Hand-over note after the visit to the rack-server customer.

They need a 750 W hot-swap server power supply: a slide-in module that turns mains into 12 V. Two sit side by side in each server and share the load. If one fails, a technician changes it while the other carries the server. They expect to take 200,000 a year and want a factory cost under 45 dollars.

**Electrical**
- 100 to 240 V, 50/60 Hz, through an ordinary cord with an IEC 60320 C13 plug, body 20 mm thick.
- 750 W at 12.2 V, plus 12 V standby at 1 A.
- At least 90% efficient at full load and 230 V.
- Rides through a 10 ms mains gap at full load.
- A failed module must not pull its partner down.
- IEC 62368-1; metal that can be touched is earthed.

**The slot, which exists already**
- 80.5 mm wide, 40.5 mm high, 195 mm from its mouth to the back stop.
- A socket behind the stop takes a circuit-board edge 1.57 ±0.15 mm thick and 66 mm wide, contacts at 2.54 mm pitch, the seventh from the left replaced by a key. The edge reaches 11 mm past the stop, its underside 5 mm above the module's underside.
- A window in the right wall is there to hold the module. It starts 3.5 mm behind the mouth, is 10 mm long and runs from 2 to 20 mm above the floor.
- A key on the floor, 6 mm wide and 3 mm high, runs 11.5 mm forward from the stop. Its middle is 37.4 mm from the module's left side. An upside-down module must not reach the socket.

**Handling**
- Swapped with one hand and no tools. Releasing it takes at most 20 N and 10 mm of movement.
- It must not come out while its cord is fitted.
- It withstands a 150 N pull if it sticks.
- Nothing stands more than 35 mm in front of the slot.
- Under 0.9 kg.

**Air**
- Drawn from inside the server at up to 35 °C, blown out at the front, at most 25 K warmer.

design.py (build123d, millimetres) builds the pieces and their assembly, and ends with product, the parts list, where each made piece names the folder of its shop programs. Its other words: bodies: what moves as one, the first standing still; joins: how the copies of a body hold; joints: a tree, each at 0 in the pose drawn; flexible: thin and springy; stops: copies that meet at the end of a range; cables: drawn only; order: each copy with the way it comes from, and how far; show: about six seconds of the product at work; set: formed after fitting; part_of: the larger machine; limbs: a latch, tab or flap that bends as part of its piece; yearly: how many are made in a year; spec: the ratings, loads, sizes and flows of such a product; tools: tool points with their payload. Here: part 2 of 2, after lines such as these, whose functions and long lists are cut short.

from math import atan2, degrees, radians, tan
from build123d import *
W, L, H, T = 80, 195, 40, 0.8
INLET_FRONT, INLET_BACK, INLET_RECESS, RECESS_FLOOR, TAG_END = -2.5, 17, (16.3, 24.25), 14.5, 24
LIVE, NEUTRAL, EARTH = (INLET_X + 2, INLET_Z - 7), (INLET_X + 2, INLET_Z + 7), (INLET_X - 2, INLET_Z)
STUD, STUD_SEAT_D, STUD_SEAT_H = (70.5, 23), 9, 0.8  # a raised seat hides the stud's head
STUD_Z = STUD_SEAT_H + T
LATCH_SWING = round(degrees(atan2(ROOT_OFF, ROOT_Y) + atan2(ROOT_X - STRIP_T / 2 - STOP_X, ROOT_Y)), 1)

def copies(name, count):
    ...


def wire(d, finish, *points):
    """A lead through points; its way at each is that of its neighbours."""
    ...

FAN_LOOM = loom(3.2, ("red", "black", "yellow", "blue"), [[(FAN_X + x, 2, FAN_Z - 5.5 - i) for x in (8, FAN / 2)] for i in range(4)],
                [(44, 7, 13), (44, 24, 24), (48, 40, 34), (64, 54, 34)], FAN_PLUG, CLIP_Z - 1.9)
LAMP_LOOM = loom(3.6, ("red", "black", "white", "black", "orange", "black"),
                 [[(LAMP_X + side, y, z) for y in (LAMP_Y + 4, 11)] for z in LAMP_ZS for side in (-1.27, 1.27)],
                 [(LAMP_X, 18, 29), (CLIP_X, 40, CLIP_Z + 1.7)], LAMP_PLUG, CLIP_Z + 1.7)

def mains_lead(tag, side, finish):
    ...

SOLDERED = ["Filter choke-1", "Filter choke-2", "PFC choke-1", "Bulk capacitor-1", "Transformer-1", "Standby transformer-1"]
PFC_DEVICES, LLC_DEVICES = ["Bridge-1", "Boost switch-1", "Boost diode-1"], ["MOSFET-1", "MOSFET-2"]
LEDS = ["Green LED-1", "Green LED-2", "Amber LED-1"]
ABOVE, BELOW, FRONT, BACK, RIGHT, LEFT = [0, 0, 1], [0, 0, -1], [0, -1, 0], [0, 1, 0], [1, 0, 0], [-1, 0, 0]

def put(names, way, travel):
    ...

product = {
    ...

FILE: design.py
    # Mains leads are sleeved at the tags; the looms' plugs are left out
    "cables": [mains_lead(LIVE, 1, "brown plastic"), mains_lead(NEUTRAL, -1, "blue plastic"),
               wire(2.2, "#9ab82a plastic", (EARTH[0], TAG_END - 1, EARTH[1]), (EARTH[0] - 2, TAG_END + 4, EARTH[1] - 1),
                    (EARTH[0] - 6, TAG_END + 4, 11), (EARTH[0] - 2, STUD[1], STUD_Z + 2.6), (STUD[0] - 10, STUD[1], STUD_Z + 2.2)),
               *FAN_LOOM, *LAMP_LOOM],

    "order": [
        {"put": ["Base-1"]},
        put(copies("Standoff", 4) + ["Earth stud-1"], BELOW, 12),
        {"put": ["Latch-1"], "path": [[-3, 0, 0], [0, 0, -1], [0.05, -7, 0], [2, -6, 0], [0, -35, 0]]},
        put(copies("Rivet", 2), RIGHT, 10),
        put(["Toothed washer-1"], ABOVE, 45), put(["Earth lug-1"], ABOVE, 45), put(["Earth nut-1"], ABOVE, 45),
        put(copies("Bezel", 3), FRONT, 10), put(LEDS, BACK, 15),
        put(["Fan-1", "Fan impeller-1"], ABOVE, 45),
        put(copies("Fan screw", 2), FRONT, 15),
        put(["Handle-1"], FRONT, 15), put(copies("Handle screw", 2), BACK, 40),
        put(["Inlet-1", "Inlet pin-1", "Inlet pin-2", "Inlet earth pin-1"], ABOVE, 40),
        put(["Liner-1"], ABOVE, 45), put(copies("Board pad", 2), ABOVE, 45),
        {"group": "pfc stage", "steps": [{"put": ["PFC heat sink-1"]}, put(["Insulator-1"], RIGHT, 15), put(PFC_DEVICES, RIGHT, 15),
                                         put(["Insulating bush-1"], RIGHT, 15), put(copies("Device screw", 3), RIGHT, 15)]},
        {"group": "half bridge", "steps": [{"put": ["LLC heat sink-1"]}, put(LLC_DEVICES, RIGHT, 15), put(copies("Device screw", 5)[3:], RIGHT, 15)]},
        {"group": "control", "steps": [{"put": ["Control card-1"]}, put(["Control header-1"], RIGHT, 10)]},
        {"group": "drive", "steps": [{"put": ["Drive card-1"]}, put(["Drive header-1"], RIGHT, 10)]},
        {"group": "board", "steps": [{"put": ["Main board-1"]}, put(["@pfc stage"], ABOVE, 20), put(["@half bridge"], ABOVE, 20),
                                     put(copies("Sink screw", 4), BELOW, 10), put(SOLDERED, ABOVE, 35),
                                     put(["@control"], ABOVE, 35), put(["@drive"], ABOVE, 35)]},
        put(["@board"], ABOVE, 45), put(copies("Board screw", 4), ABOVE, 40), put(copies("Cable clip", 2), ABOVE, 15),
        {"group": "lid", "steps": [{"put": ["Cover-1"]}, put(["Cover liner-1"], BELOW, 35)]},
        put(["@lid"], ABOVE, 40),
        put(["Cover screw-1", "Cover screw-2", "Cover screw-4"], RIGHT, 10), put(["Cover screw-3", "Cover screw-5"], LEFT, 10),
        put(["Release tab-1"], FRONT, 20)],
    "show": [{"light": True, "seconds": 0.5}, {"move": {"fan": 1800}, "seconds": 3, "steady": True}, {"light": False, "seconds": 0.5},
             {"move": {"latch": LATCH_SWING}, "seconds": 1}, {"move": {"latch": 0}, "seconds": 1}],
    "spec": {"size": [None, None, H], "volts": 230, "watts": 750, "grams": 810,
             "mates": [["Inlet-1", "C14"], ["Base-1", "fan 40 seat"]],
             "swap": {"pull": FRONT, "grip": "Handle-1", "release": "latch", "tools": False},
             "air": {"in": BACK, "watts": 74, "rise": 20},
             "amps": {"Inlet pin-1": 9, "Inlet pin-2": 9},
             "loads": [{"on": "Handle-1", "newtons": 150, "way": FRONT}]},
}
